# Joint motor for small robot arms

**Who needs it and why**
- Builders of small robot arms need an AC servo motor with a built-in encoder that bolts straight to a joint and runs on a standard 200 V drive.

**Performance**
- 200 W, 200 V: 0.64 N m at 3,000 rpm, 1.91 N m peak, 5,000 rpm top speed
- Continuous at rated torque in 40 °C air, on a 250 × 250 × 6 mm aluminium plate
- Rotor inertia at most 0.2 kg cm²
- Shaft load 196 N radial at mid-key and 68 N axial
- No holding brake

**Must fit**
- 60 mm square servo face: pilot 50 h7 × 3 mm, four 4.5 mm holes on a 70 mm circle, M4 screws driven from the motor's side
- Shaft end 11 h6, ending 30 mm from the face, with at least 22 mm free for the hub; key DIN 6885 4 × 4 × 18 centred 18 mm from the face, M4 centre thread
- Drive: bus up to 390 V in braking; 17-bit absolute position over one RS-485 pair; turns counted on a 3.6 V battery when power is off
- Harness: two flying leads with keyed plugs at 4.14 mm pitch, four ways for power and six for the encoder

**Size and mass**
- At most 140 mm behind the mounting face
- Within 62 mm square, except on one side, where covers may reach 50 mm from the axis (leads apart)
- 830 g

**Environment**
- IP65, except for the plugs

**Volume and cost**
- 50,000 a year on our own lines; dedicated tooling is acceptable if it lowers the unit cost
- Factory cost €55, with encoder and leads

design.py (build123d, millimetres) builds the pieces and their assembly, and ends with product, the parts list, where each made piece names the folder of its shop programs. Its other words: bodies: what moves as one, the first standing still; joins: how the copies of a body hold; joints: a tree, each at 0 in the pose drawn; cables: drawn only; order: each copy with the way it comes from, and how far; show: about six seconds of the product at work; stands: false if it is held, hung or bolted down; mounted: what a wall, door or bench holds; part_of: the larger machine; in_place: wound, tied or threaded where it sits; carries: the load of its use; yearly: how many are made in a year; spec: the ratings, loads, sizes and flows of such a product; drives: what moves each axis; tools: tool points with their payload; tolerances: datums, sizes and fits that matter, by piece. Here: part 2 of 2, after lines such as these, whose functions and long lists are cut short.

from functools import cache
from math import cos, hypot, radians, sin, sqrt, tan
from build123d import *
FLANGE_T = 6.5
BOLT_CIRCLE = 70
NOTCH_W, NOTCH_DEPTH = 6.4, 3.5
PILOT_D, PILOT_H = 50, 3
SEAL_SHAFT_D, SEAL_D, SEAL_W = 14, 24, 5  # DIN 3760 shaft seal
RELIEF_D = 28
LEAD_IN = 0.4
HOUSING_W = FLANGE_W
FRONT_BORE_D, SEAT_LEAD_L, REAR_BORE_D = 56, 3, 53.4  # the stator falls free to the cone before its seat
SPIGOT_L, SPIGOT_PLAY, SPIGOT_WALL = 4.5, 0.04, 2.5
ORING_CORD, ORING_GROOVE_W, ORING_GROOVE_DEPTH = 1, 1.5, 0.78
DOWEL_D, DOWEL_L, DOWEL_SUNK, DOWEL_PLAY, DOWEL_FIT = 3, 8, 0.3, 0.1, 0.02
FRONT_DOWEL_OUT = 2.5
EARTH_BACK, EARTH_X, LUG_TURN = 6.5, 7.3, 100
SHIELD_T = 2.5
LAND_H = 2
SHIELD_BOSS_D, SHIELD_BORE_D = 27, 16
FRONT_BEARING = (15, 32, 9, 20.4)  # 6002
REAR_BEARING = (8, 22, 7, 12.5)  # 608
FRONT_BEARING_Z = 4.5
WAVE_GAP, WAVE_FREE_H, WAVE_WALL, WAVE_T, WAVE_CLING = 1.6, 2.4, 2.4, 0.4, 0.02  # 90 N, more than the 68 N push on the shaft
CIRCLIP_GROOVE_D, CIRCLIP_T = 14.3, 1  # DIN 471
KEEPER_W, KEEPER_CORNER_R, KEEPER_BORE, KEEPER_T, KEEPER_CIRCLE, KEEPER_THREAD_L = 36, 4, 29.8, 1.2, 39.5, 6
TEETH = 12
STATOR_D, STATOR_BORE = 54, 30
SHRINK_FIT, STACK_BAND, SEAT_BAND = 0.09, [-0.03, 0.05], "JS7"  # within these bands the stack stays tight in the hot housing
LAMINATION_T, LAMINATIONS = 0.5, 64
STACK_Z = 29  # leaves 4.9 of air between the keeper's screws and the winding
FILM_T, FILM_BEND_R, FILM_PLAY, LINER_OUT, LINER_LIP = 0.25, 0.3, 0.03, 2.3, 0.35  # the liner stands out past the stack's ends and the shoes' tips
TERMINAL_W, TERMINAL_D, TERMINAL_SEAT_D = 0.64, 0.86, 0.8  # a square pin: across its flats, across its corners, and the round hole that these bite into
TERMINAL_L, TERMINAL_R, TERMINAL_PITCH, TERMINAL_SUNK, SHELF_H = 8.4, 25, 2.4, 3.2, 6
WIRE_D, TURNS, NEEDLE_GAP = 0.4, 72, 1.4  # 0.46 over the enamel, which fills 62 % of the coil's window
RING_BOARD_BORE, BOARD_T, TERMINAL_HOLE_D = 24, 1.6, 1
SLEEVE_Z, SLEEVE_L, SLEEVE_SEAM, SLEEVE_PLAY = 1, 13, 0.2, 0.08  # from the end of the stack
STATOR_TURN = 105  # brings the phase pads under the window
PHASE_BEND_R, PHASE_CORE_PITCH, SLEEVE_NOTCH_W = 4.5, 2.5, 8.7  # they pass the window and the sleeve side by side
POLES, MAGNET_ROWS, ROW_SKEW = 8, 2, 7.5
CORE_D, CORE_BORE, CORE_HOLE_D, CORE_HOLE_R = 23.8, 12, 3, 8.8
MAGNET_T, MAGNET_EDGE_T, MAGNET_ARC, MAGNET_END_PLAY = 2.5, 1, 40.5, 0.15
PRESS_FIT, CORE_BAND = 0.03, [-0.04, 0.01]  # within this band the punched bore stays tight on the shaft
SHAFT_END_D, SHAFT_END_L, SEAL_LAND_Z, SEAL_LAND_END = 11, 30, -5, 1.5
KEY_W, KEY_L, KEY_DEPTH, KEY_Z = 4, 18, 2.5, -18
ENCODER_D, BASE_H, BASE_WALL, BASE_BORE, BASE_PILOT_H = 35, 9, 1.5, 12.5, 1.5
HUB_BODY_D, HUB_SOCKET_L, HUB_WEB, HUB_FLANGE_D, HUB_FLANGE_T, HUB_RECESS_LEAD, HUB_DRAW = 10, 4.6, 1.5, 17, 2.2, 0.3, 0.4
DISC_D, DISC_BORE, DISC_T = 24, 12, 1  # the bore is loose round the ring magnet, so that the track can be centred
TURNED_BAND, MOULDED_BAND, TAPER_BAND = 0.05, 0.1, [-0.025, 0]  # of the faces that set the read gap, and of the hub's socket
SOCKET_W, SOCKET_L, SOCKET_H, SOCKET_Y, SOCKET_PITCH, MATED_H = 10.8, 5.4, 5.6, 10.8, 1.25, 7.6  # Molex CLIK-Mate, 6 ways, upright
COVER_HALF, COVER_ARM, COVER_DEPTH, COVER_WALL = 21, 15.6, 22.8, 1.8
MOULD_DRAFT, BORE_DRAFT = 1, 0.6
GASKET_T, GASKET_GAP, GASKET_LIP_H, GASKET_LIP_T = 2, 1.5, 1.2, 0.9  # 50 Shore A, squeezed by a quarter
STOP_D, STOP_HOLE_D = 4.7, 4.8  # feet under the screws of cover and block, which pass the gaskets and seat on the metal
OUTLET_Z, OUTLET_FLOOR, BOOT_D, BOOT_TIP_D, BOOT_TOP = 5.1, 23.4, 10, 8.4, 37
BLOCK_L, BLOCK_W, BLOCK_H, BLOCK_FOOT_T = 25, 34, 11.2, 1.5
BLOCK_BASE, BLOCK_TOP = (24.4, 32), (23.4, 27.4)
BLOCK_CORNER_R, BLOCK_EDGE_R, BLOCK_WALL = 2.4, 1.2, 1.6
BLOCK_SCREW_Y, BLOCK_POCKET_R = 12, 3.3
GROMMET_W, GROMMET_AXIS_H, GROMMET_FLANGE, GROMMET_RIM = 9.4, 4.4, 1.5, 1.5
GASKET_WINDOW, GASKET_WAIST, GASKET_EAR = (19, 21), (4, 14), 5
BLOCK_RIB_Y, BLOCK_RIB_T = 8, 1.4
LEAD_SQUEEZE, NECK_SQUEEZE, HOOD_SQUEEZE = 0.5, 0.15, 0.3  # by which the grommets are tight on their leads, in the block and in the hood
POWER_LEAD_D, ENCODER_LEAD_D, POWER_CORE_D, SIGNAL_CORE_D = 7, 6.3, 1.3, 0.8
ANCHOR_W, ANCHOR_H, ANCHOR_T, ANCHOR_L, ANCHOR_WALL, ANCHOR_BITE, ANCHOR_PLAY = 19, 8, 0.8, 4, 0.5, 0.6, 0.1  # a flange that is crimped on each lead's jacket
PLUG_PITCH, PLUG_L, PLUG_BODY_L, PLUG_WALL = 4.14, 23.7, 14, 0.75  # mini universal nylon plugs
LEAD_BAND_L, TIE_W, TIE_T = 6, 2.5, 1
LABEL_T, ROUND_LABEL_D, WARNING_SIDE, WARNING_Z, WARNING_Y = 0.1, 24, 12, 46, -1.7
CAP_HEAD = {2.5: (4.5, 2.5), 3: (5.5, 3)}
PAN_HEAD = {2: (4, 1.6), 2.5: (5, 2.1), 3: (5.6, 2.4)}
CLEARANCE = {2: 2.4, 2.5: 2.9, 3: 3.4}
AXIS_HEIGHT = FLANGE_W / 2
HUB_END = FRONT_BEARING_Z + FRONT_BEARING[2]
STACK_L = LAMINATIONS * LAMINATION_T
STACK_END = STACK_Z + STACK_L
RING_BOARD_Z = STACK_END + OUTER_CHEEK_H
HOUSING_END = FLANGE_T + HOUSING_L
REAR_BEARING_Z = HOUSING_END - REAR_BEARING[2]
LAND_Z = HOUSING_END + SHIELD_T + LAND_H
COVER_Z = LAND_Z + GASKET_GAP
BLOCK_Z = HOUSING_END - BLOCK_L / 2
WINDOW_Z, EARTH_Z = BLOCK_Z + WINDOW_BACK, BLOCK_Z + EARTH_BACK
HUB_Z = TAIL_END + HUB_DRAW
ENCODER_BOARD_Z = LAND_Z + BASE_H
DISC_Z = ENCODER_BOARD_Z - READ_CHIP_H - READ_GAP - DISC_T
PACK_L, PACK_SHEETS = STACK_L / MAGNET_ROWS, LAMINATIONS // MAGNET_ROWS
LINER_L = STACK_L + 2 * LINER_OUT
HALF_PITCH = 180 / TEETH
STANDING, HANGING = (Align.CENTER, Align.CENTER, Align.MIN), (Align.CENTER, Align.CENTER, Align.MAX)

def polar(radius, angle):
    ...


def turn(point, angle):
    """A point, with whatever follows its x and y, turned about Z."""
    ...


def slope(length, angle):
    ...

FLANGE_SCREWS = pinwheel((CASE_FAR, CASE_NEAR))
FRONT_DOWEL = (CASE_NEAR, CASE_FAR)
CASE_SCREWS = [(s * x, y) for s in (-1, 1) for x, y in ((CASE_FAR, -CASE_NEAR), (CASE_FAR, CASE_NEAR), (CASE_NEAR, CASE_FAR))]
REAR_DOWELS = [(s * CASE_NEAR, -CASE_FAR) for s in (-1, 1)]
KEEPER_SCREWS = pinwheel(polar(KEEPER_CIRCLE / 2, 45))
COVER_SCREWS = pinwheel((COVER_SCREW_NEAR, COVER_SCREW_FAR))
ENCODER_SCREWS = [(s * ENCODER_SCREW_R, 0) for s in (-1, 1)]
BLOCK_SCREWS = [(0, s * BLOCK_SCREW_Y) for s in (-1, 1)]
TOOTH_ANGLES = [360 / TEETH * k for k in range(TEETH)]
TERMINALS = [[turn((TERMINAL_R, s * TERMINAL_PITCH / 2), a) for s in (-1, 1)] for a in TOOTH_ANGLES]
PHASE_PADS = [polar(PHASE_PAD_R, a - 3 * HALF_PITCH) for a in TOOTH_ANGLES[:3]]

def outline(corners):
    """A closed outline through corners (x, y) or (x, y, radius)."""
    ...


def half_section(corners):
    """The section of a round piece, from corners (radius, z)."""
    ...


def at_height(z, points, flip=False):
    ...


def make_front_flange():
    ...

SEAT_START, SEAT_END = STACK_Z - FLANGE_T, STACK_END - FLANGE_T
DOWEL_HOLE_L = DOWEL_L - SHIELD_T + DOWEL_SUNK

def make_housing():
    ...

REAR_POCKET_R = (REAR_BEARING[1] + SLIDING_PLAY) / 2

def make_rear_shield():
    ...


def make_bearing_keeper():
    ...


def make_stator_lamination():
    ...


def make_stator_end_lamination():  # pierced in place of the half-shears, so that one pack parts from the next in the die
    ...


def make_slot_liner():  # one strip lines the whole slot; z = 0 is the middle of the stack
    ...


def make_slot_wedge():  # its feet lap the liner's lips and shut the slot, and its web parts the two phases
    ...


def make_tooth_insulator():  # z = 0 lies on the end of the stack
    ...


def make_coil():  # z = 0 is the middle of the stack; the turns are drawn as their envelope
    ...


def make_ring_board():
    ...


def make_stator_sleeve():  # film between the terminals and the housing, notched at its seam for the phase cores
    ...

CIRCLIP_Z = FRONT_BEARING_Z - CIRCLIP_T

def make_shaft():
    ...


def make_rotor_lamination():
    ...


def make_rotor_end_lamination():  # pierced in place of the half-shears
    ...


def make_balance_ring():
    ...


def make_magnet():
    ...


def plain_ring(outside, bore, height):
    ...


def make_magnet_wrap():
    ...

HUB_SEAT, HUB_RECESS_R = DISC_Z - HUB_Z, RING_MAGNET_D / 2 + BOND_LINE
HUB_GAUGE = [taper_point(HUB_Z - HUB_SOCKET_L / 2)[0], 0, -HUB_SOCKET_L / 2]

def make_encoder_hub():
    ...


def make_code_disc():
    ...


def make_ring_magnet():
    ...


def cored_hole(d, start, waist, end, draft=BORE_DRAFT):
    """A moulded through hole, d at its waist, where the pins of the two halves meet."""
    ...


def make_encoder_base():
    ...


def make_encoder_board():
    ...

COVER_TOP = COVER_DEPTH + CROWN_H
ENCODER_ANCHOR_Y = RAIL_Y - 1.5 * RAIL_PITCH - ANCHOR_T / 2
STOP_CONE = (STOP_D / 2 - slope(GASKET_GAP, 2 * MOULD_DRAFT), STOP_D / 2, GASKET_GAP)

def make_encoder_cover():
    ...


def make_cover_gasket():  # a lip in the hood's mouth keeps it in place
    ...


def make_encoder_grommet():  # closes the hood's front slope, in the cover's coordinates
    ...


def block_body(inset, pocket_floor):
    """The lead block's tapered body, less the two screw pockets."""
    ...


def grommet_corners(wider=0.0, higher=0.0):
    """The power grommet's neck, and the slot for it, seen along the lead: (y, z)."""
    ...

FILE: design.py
POWER_ANCHOR_X = -BLOCK_TOP[0] / 2 + BLOCK_WALL + GROMMET_FLANGE


@cache
def make_lead_block():  # X along the motor, the lead leaves towards -X
    with BuildPart() as block:
        with BuildSketch():
            RectangleRounded(BLOCK_L, BLOCK_W, BLOCK_CORNER_R)
        extrude(amount=BLOCK_FOOT_T, taper=2 * MOULD_DRAFT)
        add(block_body(0, BLOCK_FOOT_T))
        add(block_body(BLOCK_WALL, 0), mode=Mode.SUBTRACT)
        # Two ribs from the front wall to the screw pockets, slotted for the anchor's flange
        start, end = -BLOCK_TOP[0] / 2 + BLOCK_WALL / 2, -BLOCK_POCKET_R + BLOCK_WALL / 4
        with BuildSketch(Plane.XY.offset(BLOCK_H - BLOCK_WALL / 2)):
            with Locations(*[((start + end) / 2, s * BLOCK_RIB_Y) for s in (-1, 1)]):
                Rectangle(end - start, BLOCK_RIB_T)
        extrude(amount=BLOCK_WALL / 2 - BLOCK_H, taper=MOULD_DRAFT)
        half, top = ANCHOR_T / 2 + ANCHOR_PLAY / 2, GROMMET_AXIS_H + ANCHOR_H / 2 + ANCHOR_PLAY
        slot = [(half + slope(top, BORE_DRAFT) + LEAD_IN, 0), (half + slope(top, BORE_DRAFT), LEAD_IN), (half, top)]
        extrude(Plane.XZ * outline([(POWER_ANCHOR_X + ANCHOR_T / 2 + s * x, z) for s in (1, -1) for x, z in slot[::s]]), ANCHOR_W / 2, both=True, mode=Mode.SUBTRACT)
        extrude(Plane.YZ.offset(-BLOCK_L / 2 - 1) * outline(grommet_corners()), 2 * BLOCK_WALL + 1, mode=Mode.SUBTRACT)
        with Locations(*BLOCK_SCREWS):
            Cone(*STOP_CONE, align=HANGING)
            add(cored_hole(CLEARANCE[2.5], -GASKET_GAP, 0, BLOCK_FOOT_T), mode=Mode.SUBTRACT)
    return block.part


@cache
def make_power_grommet():  # in the block's coordinates; a flange lies on each side of the wall
    outside, inside = -BLOCK_L / 2, -BLOCK_TOP[0] / 2 + BLOCK_WALL
    with BuildPart() as grommet:
        extrude(Plane.YZ.offset(outside) * outline(grommet_corners(NECK_SQUEEZE, NECK_SQUEEZE)), inside - outside)
        extrude(Plane.YZ.offset(outside) * outline(grommet_corners(GROMMET_RIM, NECK_SQUEEZE)), -GROMMET_FLANGE)
        extrude(Plane.YZ.offset(inside) * outline(grommet_corners(GROMMET_RIM, NECK_SQUEEZE)), GROMMET_FLANGE)
        with Locations(Location((inside, 0, GROMMET_AXIS_H), (0, 90, 0))):
            Hole((POWER_LEAD_D - LEAD_SQUEEZE) / 2)
    return grommet.part


def gasket_window():
    """Waisted between the screws, and alike whichever way the gasket is laid."""
    (length, width), (waist_l, waist_w) = GASKET_WINDOW, GASKET_WAIST
    quarter = [(length / 2, width / 2, 1), (GASKET_EAR, width / 2, 1), (waist_l / 2, waist_w / 2, 1)]
    half = [*quarter, *[(-x, y, r) for x, y, r in quarter[::-1]]]
    return [*half, *[(-x, -y, r) for x, y, r in half]]


@cache
def make_block_gasket():
    with BuildPart() as gasket:
        with BuildSketch():
            RectangleRounded(BLOCK_L, BLOCK_W, BLOCK_CORNER_R)
            add(outline(gasket_window()), mode=Mode.SUBTRACT)
            with Locations(*BLOCK_SCREWS):
                Circle(STOP_HOLE_D / 2, mode=Mode.SUBTRACT)
        extrude(amount=GASKET_T)
    return gasket.part


WARNING_CORNERS = [(*polar(WARNING_SIDE / sqrt(3), 90 + 120 * k), 0.5) for k in range(3)]


def make_warning_label():
    with BuildPart() as label:
        extrude(outline(WARNING_CORNERS), LABEL_T)
    return label.part


def make_round_label():
    with BuildPart() as label:
        with BuildSketch():
            Circle(ROUND_LABEL_D / 2)
        extrude(amount=LABEL_T)
    return label.part


# ---- Bought parts ----

def shank(d, length):
    return [(0, -length), (0.38 * d, -length), (d / 2, 0.12 * d - length), (d / 2, 0)]


@cache
def make_cap_screw(d, length):  # ISO 4762
    head, height = CAP_HEAD[d]
    with BuildPart() as screw:
        revolve(half_section([*shank(d, length), (head / 2, 0), (head / 2, 0.9 * height), (0.45 * head, height), (0, height)]), Axis.Z)
        with BuildSketch(Plane.XY.offset(height)):
            RegularPolygon((d - 0.5) / 2, 6, major_radius=False)
        extrude(amount=-0.55 * height, mode=Mode.SUBTRACT)
    return screw.part


@cache
def make_pan_screw(d, length):  # ISO 7045
    head, height = PAN_HEAD[d]
    with BuildPart() as screw:
        revolve(half_section([*shank(d, length), (head / 2, 0), (head / 2, 0.6 * height, 0.3 * height), (0.29 * head, height), (0, height)]), Axis.Z)
        with BuildSketch(Plane.XY.offset(height)):
            Rectangle(d, d / 4)
            Rectangle(d / 4, d)
        extrude(amount=-0.55 * height, mode=Mode.SUBTRACT)
    return screw.part


def make_button_screw():  # ISO 7380 M3 x 8
    with BuildPart() as screw:
        revolve(half_section([*shank(3, 8), (2.85, 0), (2.85, 0.25), (2.3, 1.1, 1.5), (1.2, 1.65), (0, 1.65)]), Axis.Z)
        with BuildSketch(Plane.XY.offset(1.65)):
            RegularPolygon(1, 6, major_radius=False)
        extrude(amount=-1, mode=Mode.SUBTRACT)
    return screw.part


@cache
def make_dowel(d, length):  # ISO 2338
    with BuildPart() as dowel:
        Cylinder(d / 2, length, align=STANDING)
        chamfer(dowel.edges().filter_by(GeomType.CIRCLE), d / 10)
    return dowel.part


@cache
def make_terminal_pin():  # pointed at both ends
    with BuildPart() as pin:
        with BuildSketch():
            Rectangle(TERMINAL_W, TERMINAL_W)
            Rectangle(TERMINAL_D, TERMINAL_D, rotation=45, mode=Mode.INTERSECT)
        extrude(amount=TERMINAL_L)
        nose = TERMINAL_W / 2
        revolve(half_section([(0, 0), (nose / 2, 0), (1.5 * nose, 2 * nose), (1.5 * nose, TERMINAL_L - 2 * nose), (nose / 2, TERMINAL_L), (0, TERMINAL_L)]), Axis.Z, mode=Mode.INTERSECT)
    return pin.part


def ball_track(bore, outside, width, play=0.0):
    """The ring that a bearing's balls sweep."""
    return Pos(0, 0, width / 2) * Solid.make_torus((bore + outside) / 4, 0.14 * (outside - bore) + play)


def make_inner_ring(bore, outside, width, split):
    with BuildPart() as ring:
        revolve(half_section([(bore / 2, 0, 0.3), (split / 2, 0), (split / 2, width), (bore / 2, width, 0.3)]), Axis.Z)
        add(ball_track(bore, outside, width, 0.02), mode=Mode.SUBTRACT)
    return ring.part


def make_outer_ring(bore, outside, width, split):  # with its balls and both seals
    inner, lip, r = split / 2 + 0.2, 0.42 * outside, outside / 2
    with BuildPart() as ring:
        revolve(half_section([(inner, 0.4), (lip, 0.4), (lip, 0), (r, 0, 0.3), (r, width, 0.3), (lip, width), (lip, width - 0.4), (inner, width - 0.4)]), Axis.Z)
        add(ball_track(bore, outside, width))
    return ring.part


def make_oil_seal():  # spring side and lip look out of the motor, at z = 0; grease lies between the lip and the dust lip behind it
    r, shaft, web = SEAL_D / 2 + 0.1, SEAL_SHAFT_D / 2, SEAL_W - 1.3
    with BuildPart() as seal:
        revolve(half_section([(r - 1.4, 0), (r, 0), (r, SEAL_W - LEAD_IN), (r - LEAD_IN, SEAL_W), (shaft + 0.8, SEAL_W), (shaft - 0.1, SEAL_W - 0.8), (shaft + 0.7, web - 0.2),
                              (shaft - 0.25, 1.6), (shaft + 0.5, 0.8), (shaft + 1.6, 0.8), (shaft + 1.6, web), (r - 1.4, web)]), Axis.Z)
    return seal.part


def make_oring(bore):  # as stretched into the groove of the spigot for that bore
    with BuildPart() as ring:
        Torus(bore / 2 - SPIGOT_PLAY / 2 - ORING_GROOVE_DEPTH + ORING_CORD / 2, ORING_CORD / 2)
    return ring.part


def make_circlip():  # DIN 471 for a 15 shaft
    r = CIRCLIP_GROOVE_D / 2
    with BuildPart() as clip:
        with BuildSketch():
            with Locations((0, -0.5)):
                Circle(r + 1.7)
            with Locations((-2.3, r + 1.5), (2.3, r + 1.5)):
                Circle(1.7)
                Circle(0.85, mode=Mode.SUBTRACT)
            Circle(r, mode=Mode.SUBTRACT)
            with Locations((0, r + 1)):
                Rectangle(1.6, 6, mode=Mode.SUBTRACT)
        extrude(amount=CIRCLIP_T)
    return clip.part


def make_wave_washer():  # three waves, at their free height; it is split, and springs out against the wall of its pocket
    outer, rise = REAR_POCKET_R + WAVE_CLING / 2, (WAVE_FREE_H - WAVE_T) / 2
    stations = [(a, (WAVE_GAP - WAVE_T) / 2 + rise * sin(radians(3 * a))) for a in (2, *range(15, 360, 15), 358)]
    sections = [Rot(0, 0, a) * half_section([(outer - WAVE_WALL, z), (outer, z), (outer, z + WAVE_T), (outer - WAVE_WALL, z + WAVE_T)]) for a, z in stations]
    with BuildPart() as washer:
        for k in range(0, 24, 8):
            loft(sections[k:k + 9])
    return washer.part


def make_key():  # DIN 6885 A
    with BuildPart() as key:
        with BuildSketch():
            SlotOverall(KEY_L, KEY_W)
        extrude(amount=KEY_W)
    return key.part


LUG_T, LUG_BARREL, LUG_AXIS_H, EARTH_WASHER_T = 0.8, (4, 6.5), 1.6, 0.4


def make_earth_washer():  # DIN 6797 A for M3; its teeth bite through the anodising
    with BuildPart() as washer:
        with BuildSketch():
            Circle(3)
            Circle(1.6, mode=Mode.SUBTRACT)
            with PolarLocations(3, 6):
                Rectangle(1.4, 1.2, mode=Mode.SUBTRACT)
        extrude(amount=EARTH_WASHER_T)
    return washer.part


def make_earth_lug():  # ring terminal for M3, its barrel towards -X
    with BuildPart() as lug:
        with BuildSketch():
            Circle(2.8)
            with Locations((-LUG_BARREL[1] / 2, 0)):
                Rectangle(LUG_BARREL[1], 2.4)
            Circle(1.6, mode=Mode.SUBTRACT)
        extrude(amount=LUG_T)
        with BuildSketch(Plane.YZ.offset(-LUG_BARREL[1])):
            with Locations((0, LUG_AXIS_H)):
                Circle(1.3)
                Circle(POWER_CORE_D / 2 + 0.05, mode=Mode.SUBTRACT)
        extrude(amount=LUG_BARREL[1] - LUG_BARREL[0])
    return lug.part


def plug_ways(rows):
    return [((i - 0.5) * PLUG_PITCH, (k - (rows - 1) / 2) * PLUG_PITCH) for k in range(rows) for i in range(2)]


def make_plug(rows):  # two ways wide, wires at z = 0, with a latch and one keyed way; its crimp pins are not drawn
    width, height = 2 * (PLUG_PITCH + PLUG_WALL), rows * PLUG_PITCH + 2 * PLUG_WALL
    with BuildPart() as plug:
        with BuildSketch():
            RectangleRounded(width, height, 0.8)
        extrude(amount=PLUG_BODY_L)
        with BuildSketch(Plane.XY.offset(PLUG_BODY_L)):
            with Locations(*plug_ways(rows)[1:]):
                Circle(1.8)
            with Locations(plug_ways(rows)[0]):
                Rectangle(3.6, 3.6)
        extrude(amount=PLUG_L - PLUG_BODY_L)
        latch = [(0, 9), (2.4, 9), (2.4, PLUG_L - 2), (1.2, PLUG_L - 2), (0.4, PLUG_L - 4), (1.4, PLUG_L - 4), (1.4, 11), (0, 11)]
        extrude(Plane.XZ * outline([(-width / 2 - x, z) for x, z in latch]), 1.5, both=True)
        with Locations(*at_height(0, plug_ways(rows), flip=True), *at_height(PLUG_L, plug_ways(rows))):
            Hole(1.2, 6)
    return plug.part


def make_board_socket():  # its mouth looks along +Z; a window in one wall takes the plug's latch
    with BuildPart() as socket:
        Box(SOCKET_W, SOCKET_L, SOCKET_H, align=STANDING)
        with Locations((0, 0, 1)):
            Box(SOCKET_W - 1.4, SOCKET_L - 1.4, SOCKET_H, align=STANDING, mode=Mode.SUBTRACT)
        with Locations((0, -SOCKET_L / 2, SOCKET_H - 1.5)):
            Box(3.4, 2, 1.4, mode=Mode.SUBTRACT)
    return socket.part


def make_board_plug():  # in the socket's coordinates
    wall, catch = 0.75 - SOCKET_L / 2, SOCKET_H - 0.85
    latch = [(0, 1), (0, 1.6), (wall + 0.5, 1.6), (wall + 0.5, MATED_H), (wall, MATED_H), (wall, catch), (wall - 0.45, catch), (wall, catch - 1.2), (wall, 1)]
    with BuildPart() as plug:
        with Locations((0, 0.65, 1)):
            Box(SOCKET_W - 1.5, 2.6, MATED_H - 1, align=STANDING)
        extrude(Plane.YZ * outline(latch), 1.5, both=True)
    return plug.part


def make_cable_tie():  # round both leads, which lie along Z
    width = POWER_LEAD_D + ENCODER_LEAD_D + 0.2
    with BuildPart() as tie:
        with BuildSketch():
            SlotOverall(width + 2 * TIE_T, POWER_LEAD_D + 2 * TIE_T)
            with Locations((ENCODER_LEAD_D / 2, -POWER_LEAD_D / 2 - 1.5)):
                Rectangle(1.8, 3)
            SlotOverall(width, POWER_LEAD_D, mode=Mode.SUBTRACT)
        extrude(amount=TIE_W / 2, both=True)
    return tie.part


def make_anchor(lead_d):  # as crimped on that lead: the flange stands on z = 0
    r = (lead_d - ANCHOR_BITE) / 2
    with BuildPart() as anchor:
        with BuildSketch():
            RectangleRounded(ANCHOR_W, ANCHOR_H, 0.5)
        extrude(amount=ANCHOR_T)
        Cylinder(r + ANCHOR_WALL, ANCHOR_L, align=STANDING)
        Hole(r)
    return anchor.part


def make_lead_band():  # heat-shrink band on the power lead
    return plain_ring(POWER_LEAD_D + 2.4, POWER_LEAD_D, LEAD_BAND_L)


# ---- Places ----

MOTOR = Location(Plane.YZ) * Pos(0, AXIS_HEIGHT, 0)
STATOR = MOTOR * Rot(0, 0, STATOR_TURN)
TOP_FLAT = AXIS_HEIGHT + HOUSING_W / 2
BLOCK = Pos(BLOCK_Z, 0, TOP_FLAT + GASKET_GAP)
ORING_Z = SPIGOT_L / 2 - LEAD_IN / 2
POWER_PLUG = Location(Plane((78, 55, PLUG_PITCH + PLUG_WALL), x_dir=(0, 0, -1), z_dir=(-0.6, -0.8, 0)))
ENCODER_PLUG = Location(Plane((74, 87, 1.5 * PLUG_PITCH + PLUG_WALL), x_dir=(1, 0, 0), z_dir=(0, -1, 0)))
TIE = Location(Plane((87, 56, 60), x_dir=(-0.55, 0.6, 0.45), z_dir=(0.5, 0.75, -0.45)))
LEAD_BAND = Location(Plane((93, 96, 19), z_dir=(-0.5, 0, -0.85)))
SOCKET = MOTOR * Pos(0, SOCKET_Y, ENCODER_BOARD_Z + BOARD_T)
EARTH = Location((EARTH_Z, EARTH_X, TOP_FLAT + EARTH_WASHER_T), (0, 0, LUG_TURN))
POWER_ANCHOR = BLOCK * Pos(POWER_ANCHOR_X, 0, GROMMET_AXIS_H) * Location(Plane.YZ)
ENCODER_ANCHOR = MOTOR * Location((0, ENCODER_ANCHOR_Y, COVER_Z + OUTLET_Z), (-90, 0, 0))
SEAM = STATOR * Rot(0, 0, -HALF_PITCH)
SIDE_FLAT = Location(Plane.XZ) * Pos(WARNING_Z, AXIS_HEIGHT, HOUSING_W / 2)
TOOTH_PLACES = [STATOR * Rot(0, 0, a) for a in TOOTH_ANGLES]
SLOT_PLACES = [tooth * Location((0, 0, STACK_Z + STACK_L / 2), (0, 0, HALF_PITCH)) for tooth in TOOTH_PLACES]
PACK_PLACES = [MOTOR * Pos(0, 0, STACK_Z), MOTOR * Location((0, 0, STACK_END), (0, 180, 0))]
MAGNET_ANGLES = [360 / POLES * k + ROW_SKEW * (0.5 - row) for row in range(MAGNET_ROWS) for k in range(POLES)]


def on_axis(z, points=((0, 0),), flip=False):
    return [MOTOR * place for place in at_height(z, points, flip)]


if __name__ == "__main__":
    assembly = Compound(children=[
        MOTOR * Pos(0, 0, FLANGE_T) * make_housing(),  # Housing-1
        MOTOR * make_front_flange(),  # Front flange-1
        MOTOR * Pos(0, 0, HOUSING_END) * make_rear_shield(),  # Rear shield-1
        MOTOR * Pos(0, 0, FLANGE_T + ORING_Z) * make_oring(FRONT_BORE_D),  # Front O-ring-1
        MOTOR * Pos(0, 0, HOUSING_END - ORING_Z) * make_oring(REAR_BORE_D),  # Rear O-ring-1
        *[place * make_cap_screw(3, 10) for place in on_axis(NOTCH_DEPTH, FLANGE_SCREWS, flip=True) + on_axis(HOUSING_END + SHIELD_T, CASE_SCREWS)],  # Case screw
        *[place * make_dowel(DOWEL_D, DOWEL_L) for place in on_axis(FLANGE_T - FRONT_DOWEL_OUT, [FRONT_DOWEL]) + on_axis(HOUSING_END - DOWEL_HOLE_L, REAR_DOWELS)],  # Dowel
        *[STATOR * Pos(0, 0, STACK_Z + k * LAMINATION_T) * make_stator_lamination() for k in range(LAMINATIONS - 1)],  # Stator lamination
        STATOR * Pos(0, 0, STACK_END - LAMINATION_T) * make_stator_end_lamination(),  # Stator end lamination-1
        *[slot * make_slot_liner() for slot in SLOT_PLACES],  # Slot liner
        *[slot * make_slot_wedge() for slot in SLOT_PLACES],  # Slot wedge
        *[tooth * end * make_tooth_insulator() for end in (Pos(0, 0, STACK_END), Location((0, 0, STACK_Z), (180, 0, 0))) for tooth in TOOTH_PLACES],  # Tooth insulator
        *[tooth * Pos(0, 0, STACK_Z + STACK_L / 2) * make_coil() for tooth in TOOTH_PLACES],  # Stator coil
        *[tooth * place * make_terminal_pin() for tooth in TOOTH_PLACES for place in at_height(STACK_END + SHELF_H - TERMINAL_SUNK, TERMINALS[0])],  # Terminal pin
        STATOR * Pos(0, 0, RING_BOARD_Z) * make_ring_board(),  # Ring board-1
        SEAM * Pos(0, 0, STACK_END + SLEEVE_Z) * make_stator_sleeve(),  # Stator sleeve-1
        MOTOR * make_shaft(),  # Shaft-1
        Pos(KEY_Z, 0, AXIS_HEIGHT + SHAFT_END_D / 2 - KEY_DEPTH) * make_key(),  # Key-1
        *[pack * Pos(0, 0, k * LAMINATION_T) * make_rotor_lamination() for pack in PACK_PLACES for k in range(PACK_SHEETS - 1)],  # Rotor lamination
        *[pack * Pos(0, 0, PACK_L - LAMINATION_T) * make_rotor_end_lamination() for pack in PACK_PLACES],  # Rotor end lamination
        *[place * make_balance_ring() for place in on_axis(STACK_Z, flip=True) + on_axis(STACK_END)],  # Balance ring
        *[MOTOR * Location((0, 0, STACK_Z + MAGNET_END_PLAY + k // POLES * PACK_L), (0, 0, a)) * make_magnet() for k, a in enumerate(MAGNET_ANGLES)],  # Rotor magnet
        MOTOR * Pos(0, 0, STACK_Z) * make_magnet_wrap(),  # Magnet wrap-1
        MOTOR * Pos(0, 0, FRONT_BEARING_Z) * make_inner_ring(*FRONT_BEARING),  # Front bearing inner ring-1
        MOTOR * Pos(0, 0, FRONT_BEARING_Z) * make_outer_ring(*FRONT_BEARING),  # Front bearing outer ring-1
        MOTOR * Pos(0, 0, REAR_BEARING_Z) * make_inner_ring(*REAR_BEARING),  # Rear bearing inner ring-1
        MOTOR * Pos(0, 0, REAR_BEARING_Z) * make_outer_ring(*REAR_BEARING),  # Rear bearing outer ring-1
        MOTOR * Pos(0, 0, CIRCLIP_Z) * make_circlip(),  # Circlip-1
        MOTOR * Pos(0, 0, HUB_END) * make_bearing_keeper(),  # Bearing keeper-1
        *[place * make_cap_screw(2.5, 6) for place in on_axis(HUB_END + KEEPER_T, KEEPER_SCREWS)],  # Keeper screw
        MOTOR * Pos(0, 0, -PILOT_H) * make_oil_seal(),  # Oil seal-1
        MOTOR * Pos(0, 0, HOUSING_END) * make_wave_washer(),  # Wave washer-1
        MOTOR * Pos(0, 0, LAND_Z) * make_encoder_base(),  # Encoder base-1
        MOTOR * Pos(0, 0, HUB_Z) * make_encoder_hub(),  # Encoder hub-1
        MOTOR * Pos(0, 0, DISC_Z) * make_code_disc(),  # Code disc-1
        MOTOR * Pos(0, 0, HUB_Z + HUB_WEB) * make_ring_magnet(),  # Ring magnet-1
        MOTOR * Pos(0, 0, HUB_Z + HUB_WEB) * make_button_screw(),  # Hub screw-1

        MOTOR * Pos(0, 0, ENCODER_BOARD_Z) * make_encoder_board(),  # Encoder board-1
        *[place * make_pan_screw(2, 14) for place in on_axis(ENCODER_BOARD_Z + BOARD_T, ENCODER_SCREWS)],  # Encoder screw
        SOCKET * make_board_socket(),  # Board socket-1
        SOCKET * make_board_plug(),  # Board plug-1
        MOTOR * Pos(0, 0, LAND_Z) * make_cover_gasket(),  # Cover gasket-1
        MOTOR * Pos(0, 0, COVER_Z) * make_encoder_cover(),  # Encoder cover-1
        MOTOR * Pos(0, 0, COVER_Z) * make_encoder_grommet(),  # Encoder grommet-1
        ENCODER_ANCHOR * make_anchor(ENCODER_LEAD_D),  # Encoder anchor-1
        *[place * make_pan_screw(2.5, 30) for place in on_axis(COVER_Z + COVER_DEPTH, COVER_SCREWS)],  # Cover screw
        EARTH * Pos(0, 0, -EARTH_WASHER_T) * make_earth_washer(),  # Earth washer-1
        EARTH * make_earth_lug(),  # Earth lug-1
        EARTH * Pos(0, 0, LUG_T) * make_pan_screw(3, 5),  # Earth screw-1
        Pos(BLOCK_Z, 0, TOP_FLAT) * make_block_gasket(),  # Block gasket-1
        BLOCK * make_lead_block(),  # Lead block-1
        BLOCK * make_power_grommet(),  # Power grommet-1
        POWER_ANCHOR * make_anchor(POWER_LEAD_D),  # Power anchor-1
        *[BLOCK * place * make_pan_screw(2.5, 6) for place in at_height(BLOCK_FOOT_T, BLOCK_SCREWS)],  # Block screw
        POWER_PLUG * make_plug(2),  # Power plug-1
        ENCODER_PLUG * make_plug(3),  # Encoder plug-1
        TIE * make_cable_tie(),  # Cable tie-1
        LEAD_BAND * make_lead_band(),  # Lead band-1
        MOTOR * Pos(0, 0, COVER_Z + COVER_TOP) * make_round_label(),  # Round label-1
        SIDE_FLAT * Pos(0, WARNING_Y) * make_warning_label(),  # Warning label-1
    ])


# ---- The product ----

FRONT, REAR, UP, DOWN = [-1, 0, 0], [1, 0, 0], [0, 0, 1], [0, 0, -1]


def copies(name, last, first=1):
    return [f"{name}-{k}" for k in range(first, last + 1)]


def put(names, way, travel):
    return {"put": [names] if isinstance(names, str) else names, "from": way, "travel": travel}


def one_by_one(names, way, travel):
    return [put(name, way, travel) for name in names]


def at(place, x=0.0, y=0.0, z=0.0):
    """A point of a placed piece, in the product's frame."""
    return [round(v, 2) for v in (place * Pos(x, y, z)).position]


def along(place, sign=1):
    return [round(sign * v, 3) for v in Plane(place).z_dir]


def cable(d, finish, *points):
    """A cable on the frame, through (point, direction) pairs."""
    return {"d": d, "finish": finish, "through": [["frame", *[list(v) for v in p]] for p in points]}


def made(folder, material, finish):
    return {"folder": folder, "material": material, "finish": finish}


def bought(name, material, finish, grams, **more):
    return {"bought": name, "material": material, "finish": finish, "grams": grams, **more}


def gap_face(bore, outside, z, band=TURNED_BAND):
    """A ring-shaped face whose place sets the encoder's read gap."""
    return {"at": [0, (bore + outside) / 4, z], "place": band}


def die_pack(name, sheets, way):
    """The die stacks and interlocks the sheets, and they leave it as one pack."""
    return {"group": name, "steps": [{"put": sheets[:1]}, *one_by_one(sheets[1:], way, 2)]}


STATOR_STACK = [*copies("Stator lamination", LAMINATIONS - 1), "Stator end lamination-1"]
ROTOR_PACKS = [[*copies("Rotor lamination", (k + 1) * (PACK_SHEETS - 1), k * (PACK_SHEETS - 1) + 1), f"Rotor end lamination-{k + 1}"] for k in range(MAGNET_ROWS)]
ROTOR_STACK = sum(ROTOR_PACKS, [])
LINERS, WEDGES, PINS = copies("Slot liner", TEETH), copies("Slot wedge", TEETH), copies("Terminal pin", 2 * TEETH)
INSULATORS, COILS, MAGNETS = copies("Tooth insulator", 2 * TEETH), copies("Stator coil", TEETH), copies("Rotor magnet", MAGNET_ROWS * POLES)
COVER_PLASTIC, RUBBER = "#4a4644 plastic", "black rubber"

POWER_START = at(POWER_ANCHOR, z=ANCHOR_L)
POWER_END = Location(Plane((85, 90, 9.5), z_dir=(-0.35, -0.9, -0.25)))
ENCODER_START = at(ENCODER_ANCHOR)
ENCODER_END = Location(Plane((76, 101, 19), z_dir=(-0.5, -0.2, -0.85)))
POWER_COLOURS = ["red plastic", "white plastic", "black plastic", "green plastic"]
SIGNAL_COLOURS = ["#8a6a40 plastic", "#c9b98f plastic", "#6b4a2a plastic", "#d8d0b8 plastic", "#a08050 plastic", "#6f7a4a plastic"]  # the last is the screen's sleeved drain wire
POWER_CORES = [(-0.9, -0.9), (0.9, -0.9), (-0.9, 0.9), (0.9, 0.9)]
SIGNAL_CORES = [polar(1.3, 60 * k) for k in (4, 5, 3, 0, 2, 1)]


def phase_wire(k):
    """From the end of the jacket down through the window, and forward into its hole in the ring board."""
    face, (height, side) = RING_BOARD_Z + BOARD_T, turn(PHASE_PADS[k], HALF_PITCH)
    start, window = at(POWER_ANCHOR, *polar(POWER_CORE_D, -90 * k), ANCHOR_L), at(SEAM, REAR_BORE_D / 2, (k - 1) * PHASE_CORE_PITCH, face + PHASE_BEND_R)
    corner = Vector(at(SEAM, height, side, face + PHASE_BEND_R))
    fall = (corner - Vector(window)).normalized()
    return cable(POWER_CORE_D, POWER_COLOURS[k], (start, REAR), (window, fall), (corner - PHASE_BEND_R * fall, fall), (at(SEAM, height, side, face), FRONT))


def earth_wire():
    """With more slack than the phase cores, in a loop over them, so that it is the last to take a pull."""
    return cable(POWER_CORE_D, POWER_COLOURS[3], (at(POWER_ANCHOR, 0, POWER_CORE_D, ANCHOR_L), REAR), (at(BLOCK, 1, -3, 7.8), [1, -2, 0.6]), (at(BLOCK, 7.6, -8, 3.8), [1, 0.9, -1.3]),
                 (at(EARTH, -LUG_BARREL[1], 0, LUG_AXIS_H), [*polar(1, LUG_TURN), 0]))


def signal_wire(k):
    """From the end of the jacket, back past the board and in a slack loop into the top of the board plug."""
    x, (side, depth) = (k - 2.5) * SOCKET_PITCH, polar(1.3, (180, 120, 240, 300, 60, 0)[k])
    return cable(SIGNAL_CORE_D, SIGNAL_COLOURS[k], (at(ENCODER_ANCHOR, side, depth), DOWN), (at(MOTOR, 0.8 * x, 18.2, ENCODER_BOARD_Z + 2), REAR),
                 (at(SOCKET, x, 8, MATED_H), REAR), (at(SOCKET, x, 4.3, MATED_H + 3.7), DOWN), (at(SOCKET, x, 0.65, MATED_H), FRONT))


product = {
    "name": "AC servo motor with encoder, 60 mm flange, 200 W",
    "yearly": 50000,
    "pieces": {
        "Housing": made("housing", "aluminium 6063-T6", "aluminium"),
        "Front flange": made("front_flange", "aluminium A380", "aluminium"),
        "Rear shield": made("rear_shield", "aluminium A380", "aluminium"),
        "Bearing keeper": made("bearing_keeper", "steel DC01", "zinc steel"),
        "Stator lamination": made("stator_lamination", "electrical steel M400-50A", "steel"),
        "Stator end lamination": made("stator_end_lamination", "electrical steel M400-50A", "steel"),
        # The film of liners and sleeve is class F, PET faced with aramid paper
        "Stator sleeve": made("stator_sleeve", "PET", "white plastic"),
        "Slot wedge": made("slot_wedge", "PBT-GF30 V0", "#e8e0c8 plastic"),
        "Tooth insulator": made("tooth_insulator", "PBT-GF30 V0", "#e8e0c8 plastic"),
        "Ring board": made("ring_board", "FR4", "green plastic"),
        "Shaft": made("shaft", "steel C45", "steel"),
        "Rotor lamination": made("rotor_lamination", "electrical steel M400-50A", "steel"),
        "Rotor end lamination": made("rotor_end_lamination", "electrical steel M400-50A", "steel"),
        "Balance ring": made("balance_ring", "brass C360", "brass"),
        "Encoder base": made("encoder_base", "PPS-GF40", "black plastic"),
        "Encoder hub": made("encoder_hub", "aluminium 6061-T6", "aluminium"),
        "Encoder board": made("encoder_board", "FR4", "green plastic"),
        "Encoder cover": made("encoder_cover", "PBT-GF30 V0", COVER_PLASTIC),
        "Lead block": made("lead_block", "PBT-GF30 V0", COVER_PLASTIC),
        "Encoder grommet": made("encoder_grommet", "rubber NBR", COVER_PLASTIC),
        "Power grommet": made("power_grommet", "rubber NBR", RUBBER),
        "Cover gasket": made("cover_gasket", "rubber NBR", RUBBER),
        "Block gasket": made("block_gasket", "rubber NBR", RUBBER),
        "Round label": made("round_label", "PET", "white plastic"),
        "Warning label": made("warning_label", "PET", "#c8b820 plastic"),
        "Stator coil": bought(f"enamelled copper winding wire {WIRE_D} mm grade 2 class F, {TURNS} turns on the tooth, 1.6 A", "copper", "copper", 7.5),
        "Slot liner": bought(f"slot insulation tape NMN {FILM_T} x {LINER_L:g}, class F, cut and creased by the inserting machine", "PET", "white plastic", 0.3),
        "Terminal pin": bought("bobbin pin 0.64 square x 8.4, tinned", "brass C260", "tin", 0.03),
        "Rotor magnet": bought("sintered NdFeB arc magnet N48UH, nickel plated, unmagnetised", "neodymium", "nickel", 2.2),
        "Magnet wrap": bought("glass-fibre webbing 0.2 mm, wound wet in epoxy", "fabric", "#e6dcb4 plastic", 0.8),
        "Front bearing inner ring": {"bought": "BEARING 6002", "grams": 8},
        "Front bearing outer ring": {"bought": "BEARING 6002", "grams": 22},
        "Rear bearing inner ring": {"bought": "BEARING 608", "grams": 3},
        "Rear bearing outer ring": {"bought": "BEARING 608", "grams": 9},
        "Circlip": bought("circlip DIN 471 15 x 1", "spring steel", "blackened steel", 0.7, flexible=True),
        "Wave washer": bought("split wave washer for a 608 bearing, 22 x 17.2 x 0.4, 2.4 high, 90 N at 1.6", "spring steel", "blackened steel", 0.46, flexible=True),
        "Oil seal": bought("shaft seal DIN 3760 AS 14 x 24 x 5 NBR", "rubber NBR", RUBBER, 2.5),
        "Front O-ring": {"bought": "ORING 54x1", "material": "rubber NBR"},
        "Rear O-ring": {"bought": "ORING 51.5x1", "material": "rubber NBR"},
        "Key": bought("parallel key DIN 6885 A 4 x 4 x 18", "steel C45", "steel", 2.1),
        "Code disc": bought("reflective glass code disc 24 x 12 x 1, 17 bit", "glass", "chrome", 0.85),
        "Ring magnet": bought("two-pole ring magnet 11.5 x 7 x 1.5", "ferrite", "dark grey plastic", 0.5),
        "Board socket": bought("socket Molex CLIK-Mate 502382-0670, 6 ways, 1 A, 105 C", "PA6", "#e8e0c8 plastic", 0.35),
        "Board plug": bought("keyed latching plug Molex CLIK-Mate 502380-0600, 6 ways, 1 A, 105 C", "PA6", "white plastic", 0.2),
        "Power anchor": bought("cable crimp flange for a 7 mm jacket, brass", "brass C260", "nickel", 1.1),
        "Encoder anchor": bought("cable crimp flange for a 6.3 mm jacket, brass", "brass C260", "nickel", 1.1),
        "Power plug": bought("keyed plug, 4 ways at 4.14 mm, 600 V 9 A, with crimp pins", "PA6", "#d2c4a2 plastic", 2),
        "Encoder plug": bought("keyed plug, 6 ways at 4.14 mm, with crimp pins", "PA6", "#d2c4a2 plastic", 2.8),
        "Earth lug": bought("ring terminal M3 for 0.5 mm2, tinned", "brass C260", "tin", 0.2),
        "Earth washer": bought("toothed lock washer DIN 6797 A 3.2", "spring steel", "zinc steel", 0.05),
        "Cable tie": bought("cable tie 2.5 mm", "PA6", "black plastic", 0.15, flexible=True),
        "Lead band": bought("heat-shrink sleeve", "rubber", RUBBER, 0.2),
        "Dowel": {"bought": "ISO2338 3x8", "finish": "blackened steel"},
        # Every screw but the earth screw has a locking patch on its thread, which is not drawn
        "Case screw": {"bought": "ISO4762 M3x10", "finish": "blackened steel"},
        "Keeper screw": {"bought": "ISO4762 M2.5x6"},
        "Cover screw": {"bought": "ISO7045 M2.5x30", "finish": "blackened steel"},
        "Block screw": {"bought": "ISO7045 M2.5x6", "finish": "blackened steel"},
        "Earth screw": {"bought": "ISO7045 M3x5"},
        "Encoder screw": {"bought": "ISO7045 M2x14"},
        "Hub screw": {"bought": "ISO7380 M3x8"},
    },
    "bodies": {
        "frame": ["Housing-1"],
        "rotor": ["Shaft-1", "Key-1", *ROTOR_STACK, *copies("Balance ring", 2), *MAGNETS, "Magnet wrap-1", "Front bearing inner ring-1", "Rear bearing inner ring-1",
                  "Circlip-1", "Encoder hub-1", "Code disc-1", "Ring magnet-1", "Hub screw-1"],
    },
    "joins": [
        *[[sheet, "Housing-1", "press"] for sheet in STATOR_STACK],
        *[[a, b, "press"] for sheets in (STATOR_STACK, *ROTOR_PACKS) for a, b in zip(sheets, sheets[1:])],
        # The dip varnish bonds liners, wedges and sleeve; it is not drawn
        *[[liner, other, "glue"] for liner, wedge in zip(LINERS, WEDGES) for other in (STATOR_STACK[0], wedge)],
        ["Stator sleeve-1", "Ring board-1", "glue"],
        *[[coil, half, "tie"] for coil, half in zip(2 * COILS, INSULATORS)],
        *[[pin, INSULATORS[k // 2], "press"] for k, pin in enumerate(PINS)],
        *[[pin, other, "solder"] for k, pin in enumerate(PINS) for other in (COILS[k // 2], "Ring board-1")],
        *[[name, "Shaft-1", "press"] for name in (*ROTOR_STACK, *copies("Balance ring", 2), "Front bearing inner ring-1", "Rear bearing inner ring-1", "Key-1")],
        *[[magnet, ROTOR_PACKS[k // POLES][PACK_SHEETS // 2], "glue"] for k, magnet in enumerate(MAGNETS)],
        *[["Magnet wrap-1", magnet, "glue"] for magnet in MAGNETS],
        *[[dowel, "Housing-1", "press"] for dowel in copies("Dowel", 3)],
        ["Circlip-1", "Shaft-1", "snap"],
        ["Oil seal-1", "Front flange-1", "press"],
        ["Wave washer-1", "Rear shield-1", "press"],
        ["Encoder anchor-1", "Encoder grommet-1", "press"],
        ["Code disc-1", "Encoder hub-1", "glue"],
        ["Ring magnet-1", "Encoder hub-1", "glue"],
        ["Board socket-1", "Encoder board-1", "solder"],
        ["Board plug-1", "Board socket-1", "snap"],
        ["Round label-1", "Encoder cover-1", "glue"],
        ["Warning label-1", "Housing-1", "glue"],
    ],
    "joints": [{"name": "shaft", "type": "hinge", "on": "frame", "moves": "rotor", "at": [0, 0, AXIS_HEIGHT], "axis": REAR}],
    # Warm, 0.40 N m an ampere: 1.6 A rated, 5.2 A peak; 3000 rpm rated, 5000 at most, where it makes about 130 V between phases.
    # On a 250 x 250 x 6 aluminium plate in air at 40 C, the rated torque costs 39 W in the copper and 12 W in iron and seal, and brings the winding to about 120 C,
    # the rear shield to 85 C and the encoder board to 95 C. The board's parts bear 125 C and its socket 105 C, and it reports its own heat to the drive.
    "drives": [{"joint": "shaft", "by": ["Stator coil-1", "Rotor magnet-1"], "rated": 0.64, "peak": 1.91, "speed": 30000, "brake": False}],
    "tools": [{"on": "Shaft-1", "at": [KEY_Z, 0, AXIS_HEIGHT], "payload_kg": 20}],
    # Supply rails, all from the servo drive, which stands in the robot's cabinet, has the fuses and the overload trip, and cuts the phases on a stop:
    #   U, V, W: 200 V class, from a bus of 390 V at most, 1.6 A rated and 5.2 A peak: power plug, power lead (0.5 mm2 ETFE cores, 600 V, 150 C),
    #     soldered pads of the ring board, terminal pins, four coils in series to the star point
    #   earth: power plug, power lead, lug, toothed washer and screw of its own on the housing
    #   +5 V, 100 mA at most, and battery 3.6 V, 20 uA: encoder plug, encoder lead, board plug and socket, encoder board
    #   screen: way 6 of the encoder plug, the lead's braid and drain wire, board plug and socket, the pad under one encoder screw, rear shield
    #   position: one RS-485 pair in the encoder lead, 2.5 Mbit/s. There is no brake and no fan.
    "cables": [
        cable(POWER_LEAD_D, RUBBER, (POWER_START, FRONT), ([52, 0, POWER_START[2]], FRONT), ([31, 21, 64.5], [0, 1, 0]), ([54, 52, 64], [1, 0.45, -0.08]),
              (at(TIE, ENCODER_LEAD_D / 2 + 0.1), along(TIE)), ([98, 82, 41], [0.1, 0.7, -0.7]), (at(LEAD_BAND, z=LEAD_BAND_L / 2), along(LEAD_BAND)), (at(POWER_END), along(POWER_END))),
        cable(ENCODER_LEAD_D, RUBBER, (ENCODER_START, UP), (at(MOTOR, 0, BOOT_TOP, COVER_Z + OUTLET_Z), UP), ([95, 11, 76.5], [0, 1, 0]), ([92, 34, 68.5], [-0.1, 1, -0.45]),
              (at(TIE, -POWER_LEAD_D / 2 - 0.1), along(TIE)), ([86, 87, 38], [-0.2, 0.75, -0.65]), (at(ENCODER_END), along(ENCODER_END))),
        *[phase_wire(k) for k in range(3)],
        earth_wire(),
        *[cable(POWER_CORE_D, colour, (at(POWER_END, *core), along(POWER_END)), ([83.5 + core[0], 71, 8.5 + core[1]], [-0.05, -1, -0.1]), (at(POWER_PLUG, *way), along(POWER_PLUG))) for colour, core, way in zip(POWER_COLOURS, POWER_CORES, plug_ways(2))],
        *[cable(SIGNAL_CORE_D + 0.4, colour, (at(ENCODER_END, *core), along(ENCODER_END)), (at(ENCODER_PLUG, *way), along(ENCODER_PLUG))) for colour, core, way in zip(SIGNAL_COLOURS, SIGNAL_CORES, plug_ways(3))],
        *[signal_wire(k) for k in range(6)],
    ],
    "order": [
        {"put": ["Housing-1"]},
        put("Dowel-1", FRONT, 10),
        put(copies("Dowel", 3, 2), REAR, 10),
        die_pack("stator pack", STATOR_STACK, REAR),
        {"group": "stator", "steps": [
            {"put": ["@stator pack"]},
            put(LINERS, REAR, 40),
            put(INSULATORS[:TEETH], REAR, 10),
            put(INSULATORS[TEETH:], FRONT, 10),
            put(PINS, REAR, 10),
            {"put": COILS, "in_place": "wound"},
            put(WEDGES, FRONT, 50),
            put("Ring board-1", REAR, 10),
            put("Stator sleeve-1", REAR, 15)]},
        # The stator is tested at 1500 V, dipped in varnish with its phase pads masked, and baked.
        # A fixture that is keyed to its notch and to the front dowel drops it into the housing, which is at 180 C and 0.1 wider than the pack.
        put("@stator", FRONT, 80),
        # The power lead comes with its grommet, anchor, plug and lug on it. Its phase cores go through gasket and window, and are soldered into the ring board from the open rear end.
        # A bead of class F epoxy covers each joint and holds the end of the core's insulation; it is not drawn
        *one_by_one(["Block gasket-1", "Power grommet-1", "Power anchor-1"], UP, 15),
        *one_by_one(["Earth washer-1", "Earth lug-1", "Earth screw-1"], UP, 10),
        put("Lead block-1", UP, 15),
        put(copies("Block screw", 2), UP, 20),
        die_pack("front pack", ROTOR_PACKS[0], REAR),
        die_pack("rear pack", ROTOR_PACKS[1], FRONT),
        {"group": "rotor", "steps": [
            {"put": ["Shaft-1"]},
            *one_by_one(["Balance ring-1", "@front pack", "@rear pack"], REAR, 70),
            *[put(magnet, [0, *polar(1, a)], 10) for magnet, a in zip(MAGNETS, MAGNET_ANGLES)],
            put("Balance ring-2", REAR, 35),
            # Once the wrap has cured, the rotor is magnetised and balanced
            {"put": ["Magnet wrap-1"], "in_place": "wound"},
            put(["Front bearing inner ring-1", "Front bearing outer ring-1"], FRONT, 50),
            put("Circlip-1", FRONT, 40),
            put(["Rear bearing inner ring-1", "Rear bearing outer ring-1"], REAR, 20)]},
        {"group": "front end", "steps": [
            {"put": ["Front flange-1"]},
            put("Front O-ring-1", REAR, 10),
            put("@rotor", REAR, 50),
            put("Bearing keeper-1", REAR, 90),
            put(copies("Keeper screw", 4), REAR, 15),
            put("Oil seal-1", FRONT, 35)]},
        put("@front end", FRONT, 100),
        put(copies("Case screw", 4), FRONT, 15),
        {"group": "rear end", "steps": [
            {"put": ["Rear shield-1"]},
            put("Rear O-ring-1", FRONT, 10),
            put("Wave washer-1", FRONT, 10)]},
        put("@rear end", REAR, 20),
        put(copies("Case screw", 10, 5), REAR, 15),
        put("Encoder base-1", REAR, 10),
        # On a master taper, under a camera, the disc's track is centred within 0.003 before its glue is cured
        {"group": "disc", "steps": [{"put": ["Encoder hub-1"]}, put("Ring magnet-1", REAR, 5), put("Code disc-1", REAR, 5)]},
        put("@disc", REAR, 15),
        put("Hub screw-1", REAR, 15),
        {"group": "board", "steps": [{"put": ["Encoder board-1"]}, put("Board socket-1", REAR, 5)]},
        # The board is shifted to the strongest signal before its screws are tightened
        put("@board", REAR, 10),
        put(copies("Encoder screw", 2), REAR, 20),
        put("Cover gasket-1", REAR, 20),
        put("Board plug-1", REAR, 10),
        # The shaft is turned against a reference encoder, and the board stores the error that is left and the angle of the U phase.
        # The cover then slides over the lead's grommet and anchor.
        {"group": "encoder lead", "steps": [{"put": ["Encoder grommet-1"]}, put("Encoder anchor-1", DOWN, 6)]},
        put("@encoder lead", REAR, 20),
        put("Encoder cover-1", REAR, 20),
        put(copies("Cover screw", 4), REAR, 35),
        put(["Power plug-1", "Encoder plug-1"], UP, 20),
        {"put": ["Cable tie-1", "Lead band-1"], "in_place": "tied"},  # the band is threaded on before the plug, and shrunk
        put("Key-1", UP, 10),
        put("Round label-1", REAR, 5),
        put("Warning label-1", [0, -1, 0], 5),
    ],
    "show": [{"move": {"shaft": 90}, "seconds": 0.8}, {"move": {"shaft": -90}, "seconds": 1}, {"move": {"shaft": 0}, "seconds": 0.7}, {"move": {"shaft": 1440}, "seconds": 3.5, "steady": True}],
    # The shrink fit alone holds the stator against its torque, and the press fit keeps the rotor's packs free of backlash.
    # The faces and the taper between the front bearing and the encoder set its read gap.
    "tolerances": {
        "Housing": {"features": [{"at": [0, 0, (SEAT_START + SEAT_END) / 2], "d": STATOR_D, "size": SEAT_BAND}, gap_face(FRONT_BORE_D, HOUSING_W, 0)]},
        "Front flange": {"features": [gap_face(RELIEF_D, FRONT_BEARING[1], FRONT_BEARING_Z)]},
        "Rear shield": {"features": [gap_face(SHIELD_BORE_D, ENCODER_D, SHIELD_T + LAND_H)]},
        "Encoder base": {"features": [gap_face(ENCODER_D - 2 * BASE_WALL, ENCODER_D, BASE_H, MOULDED_BAND)]},
        "Encoder hub": {"datums": [HUB_GAUGE, [0, HUB_FLANGE_D / 2 - 1, HUB_SEAT]], "features": [{"at": HUB_GAUGE, "size": TAPER_BAND}, gap_face(DISC_BORE, HUB_FLANGE_D, HUB_SEAT)]},
        **{sheet: {"features": [{"at": [(STATOR_D + SHRINK_FIT) / 2, 0, LAMINATION_T / 2], "size": STACK_BAND}]} for sheet in ("Stator lamination", "Stator end lamination")},
        **{sheet: {"features": [{"at": [0, -CORE_BORE / 2, LAMINATION_T / 2], "size": CORE_BAND}]} for sheet in ("Rotor lamination", "Rotor end lamination")},
    },
    "carries": [{"on": ["Shaft-1"], "newtons": 196}],
    "stands": False,
    "mounted": ["Front flange-1"],
    "part_of": "robot arm",
    "spec": {
        "grams": 830,
        "volts": 200,
        "watts": 200,
        "ip": 65,  # but for the plugs
        "mates": [["Front flange-1", f"PCD {BOLT_CIRCLE}"]],
        "loads": [{"joint": "shaft", "newton_metres": 1.91}, {"on": "Shaft-1", "newtons": 196, "way": DOWN, "at": [KEY_Z, 0, AXIS_HEIGHT]},
                  {"on": "Shaft-1", "newtons": 68, "way": REAR, "at": [-SHAFT_END_L, 0, AXIS_HEIGHT]}],
    },
}
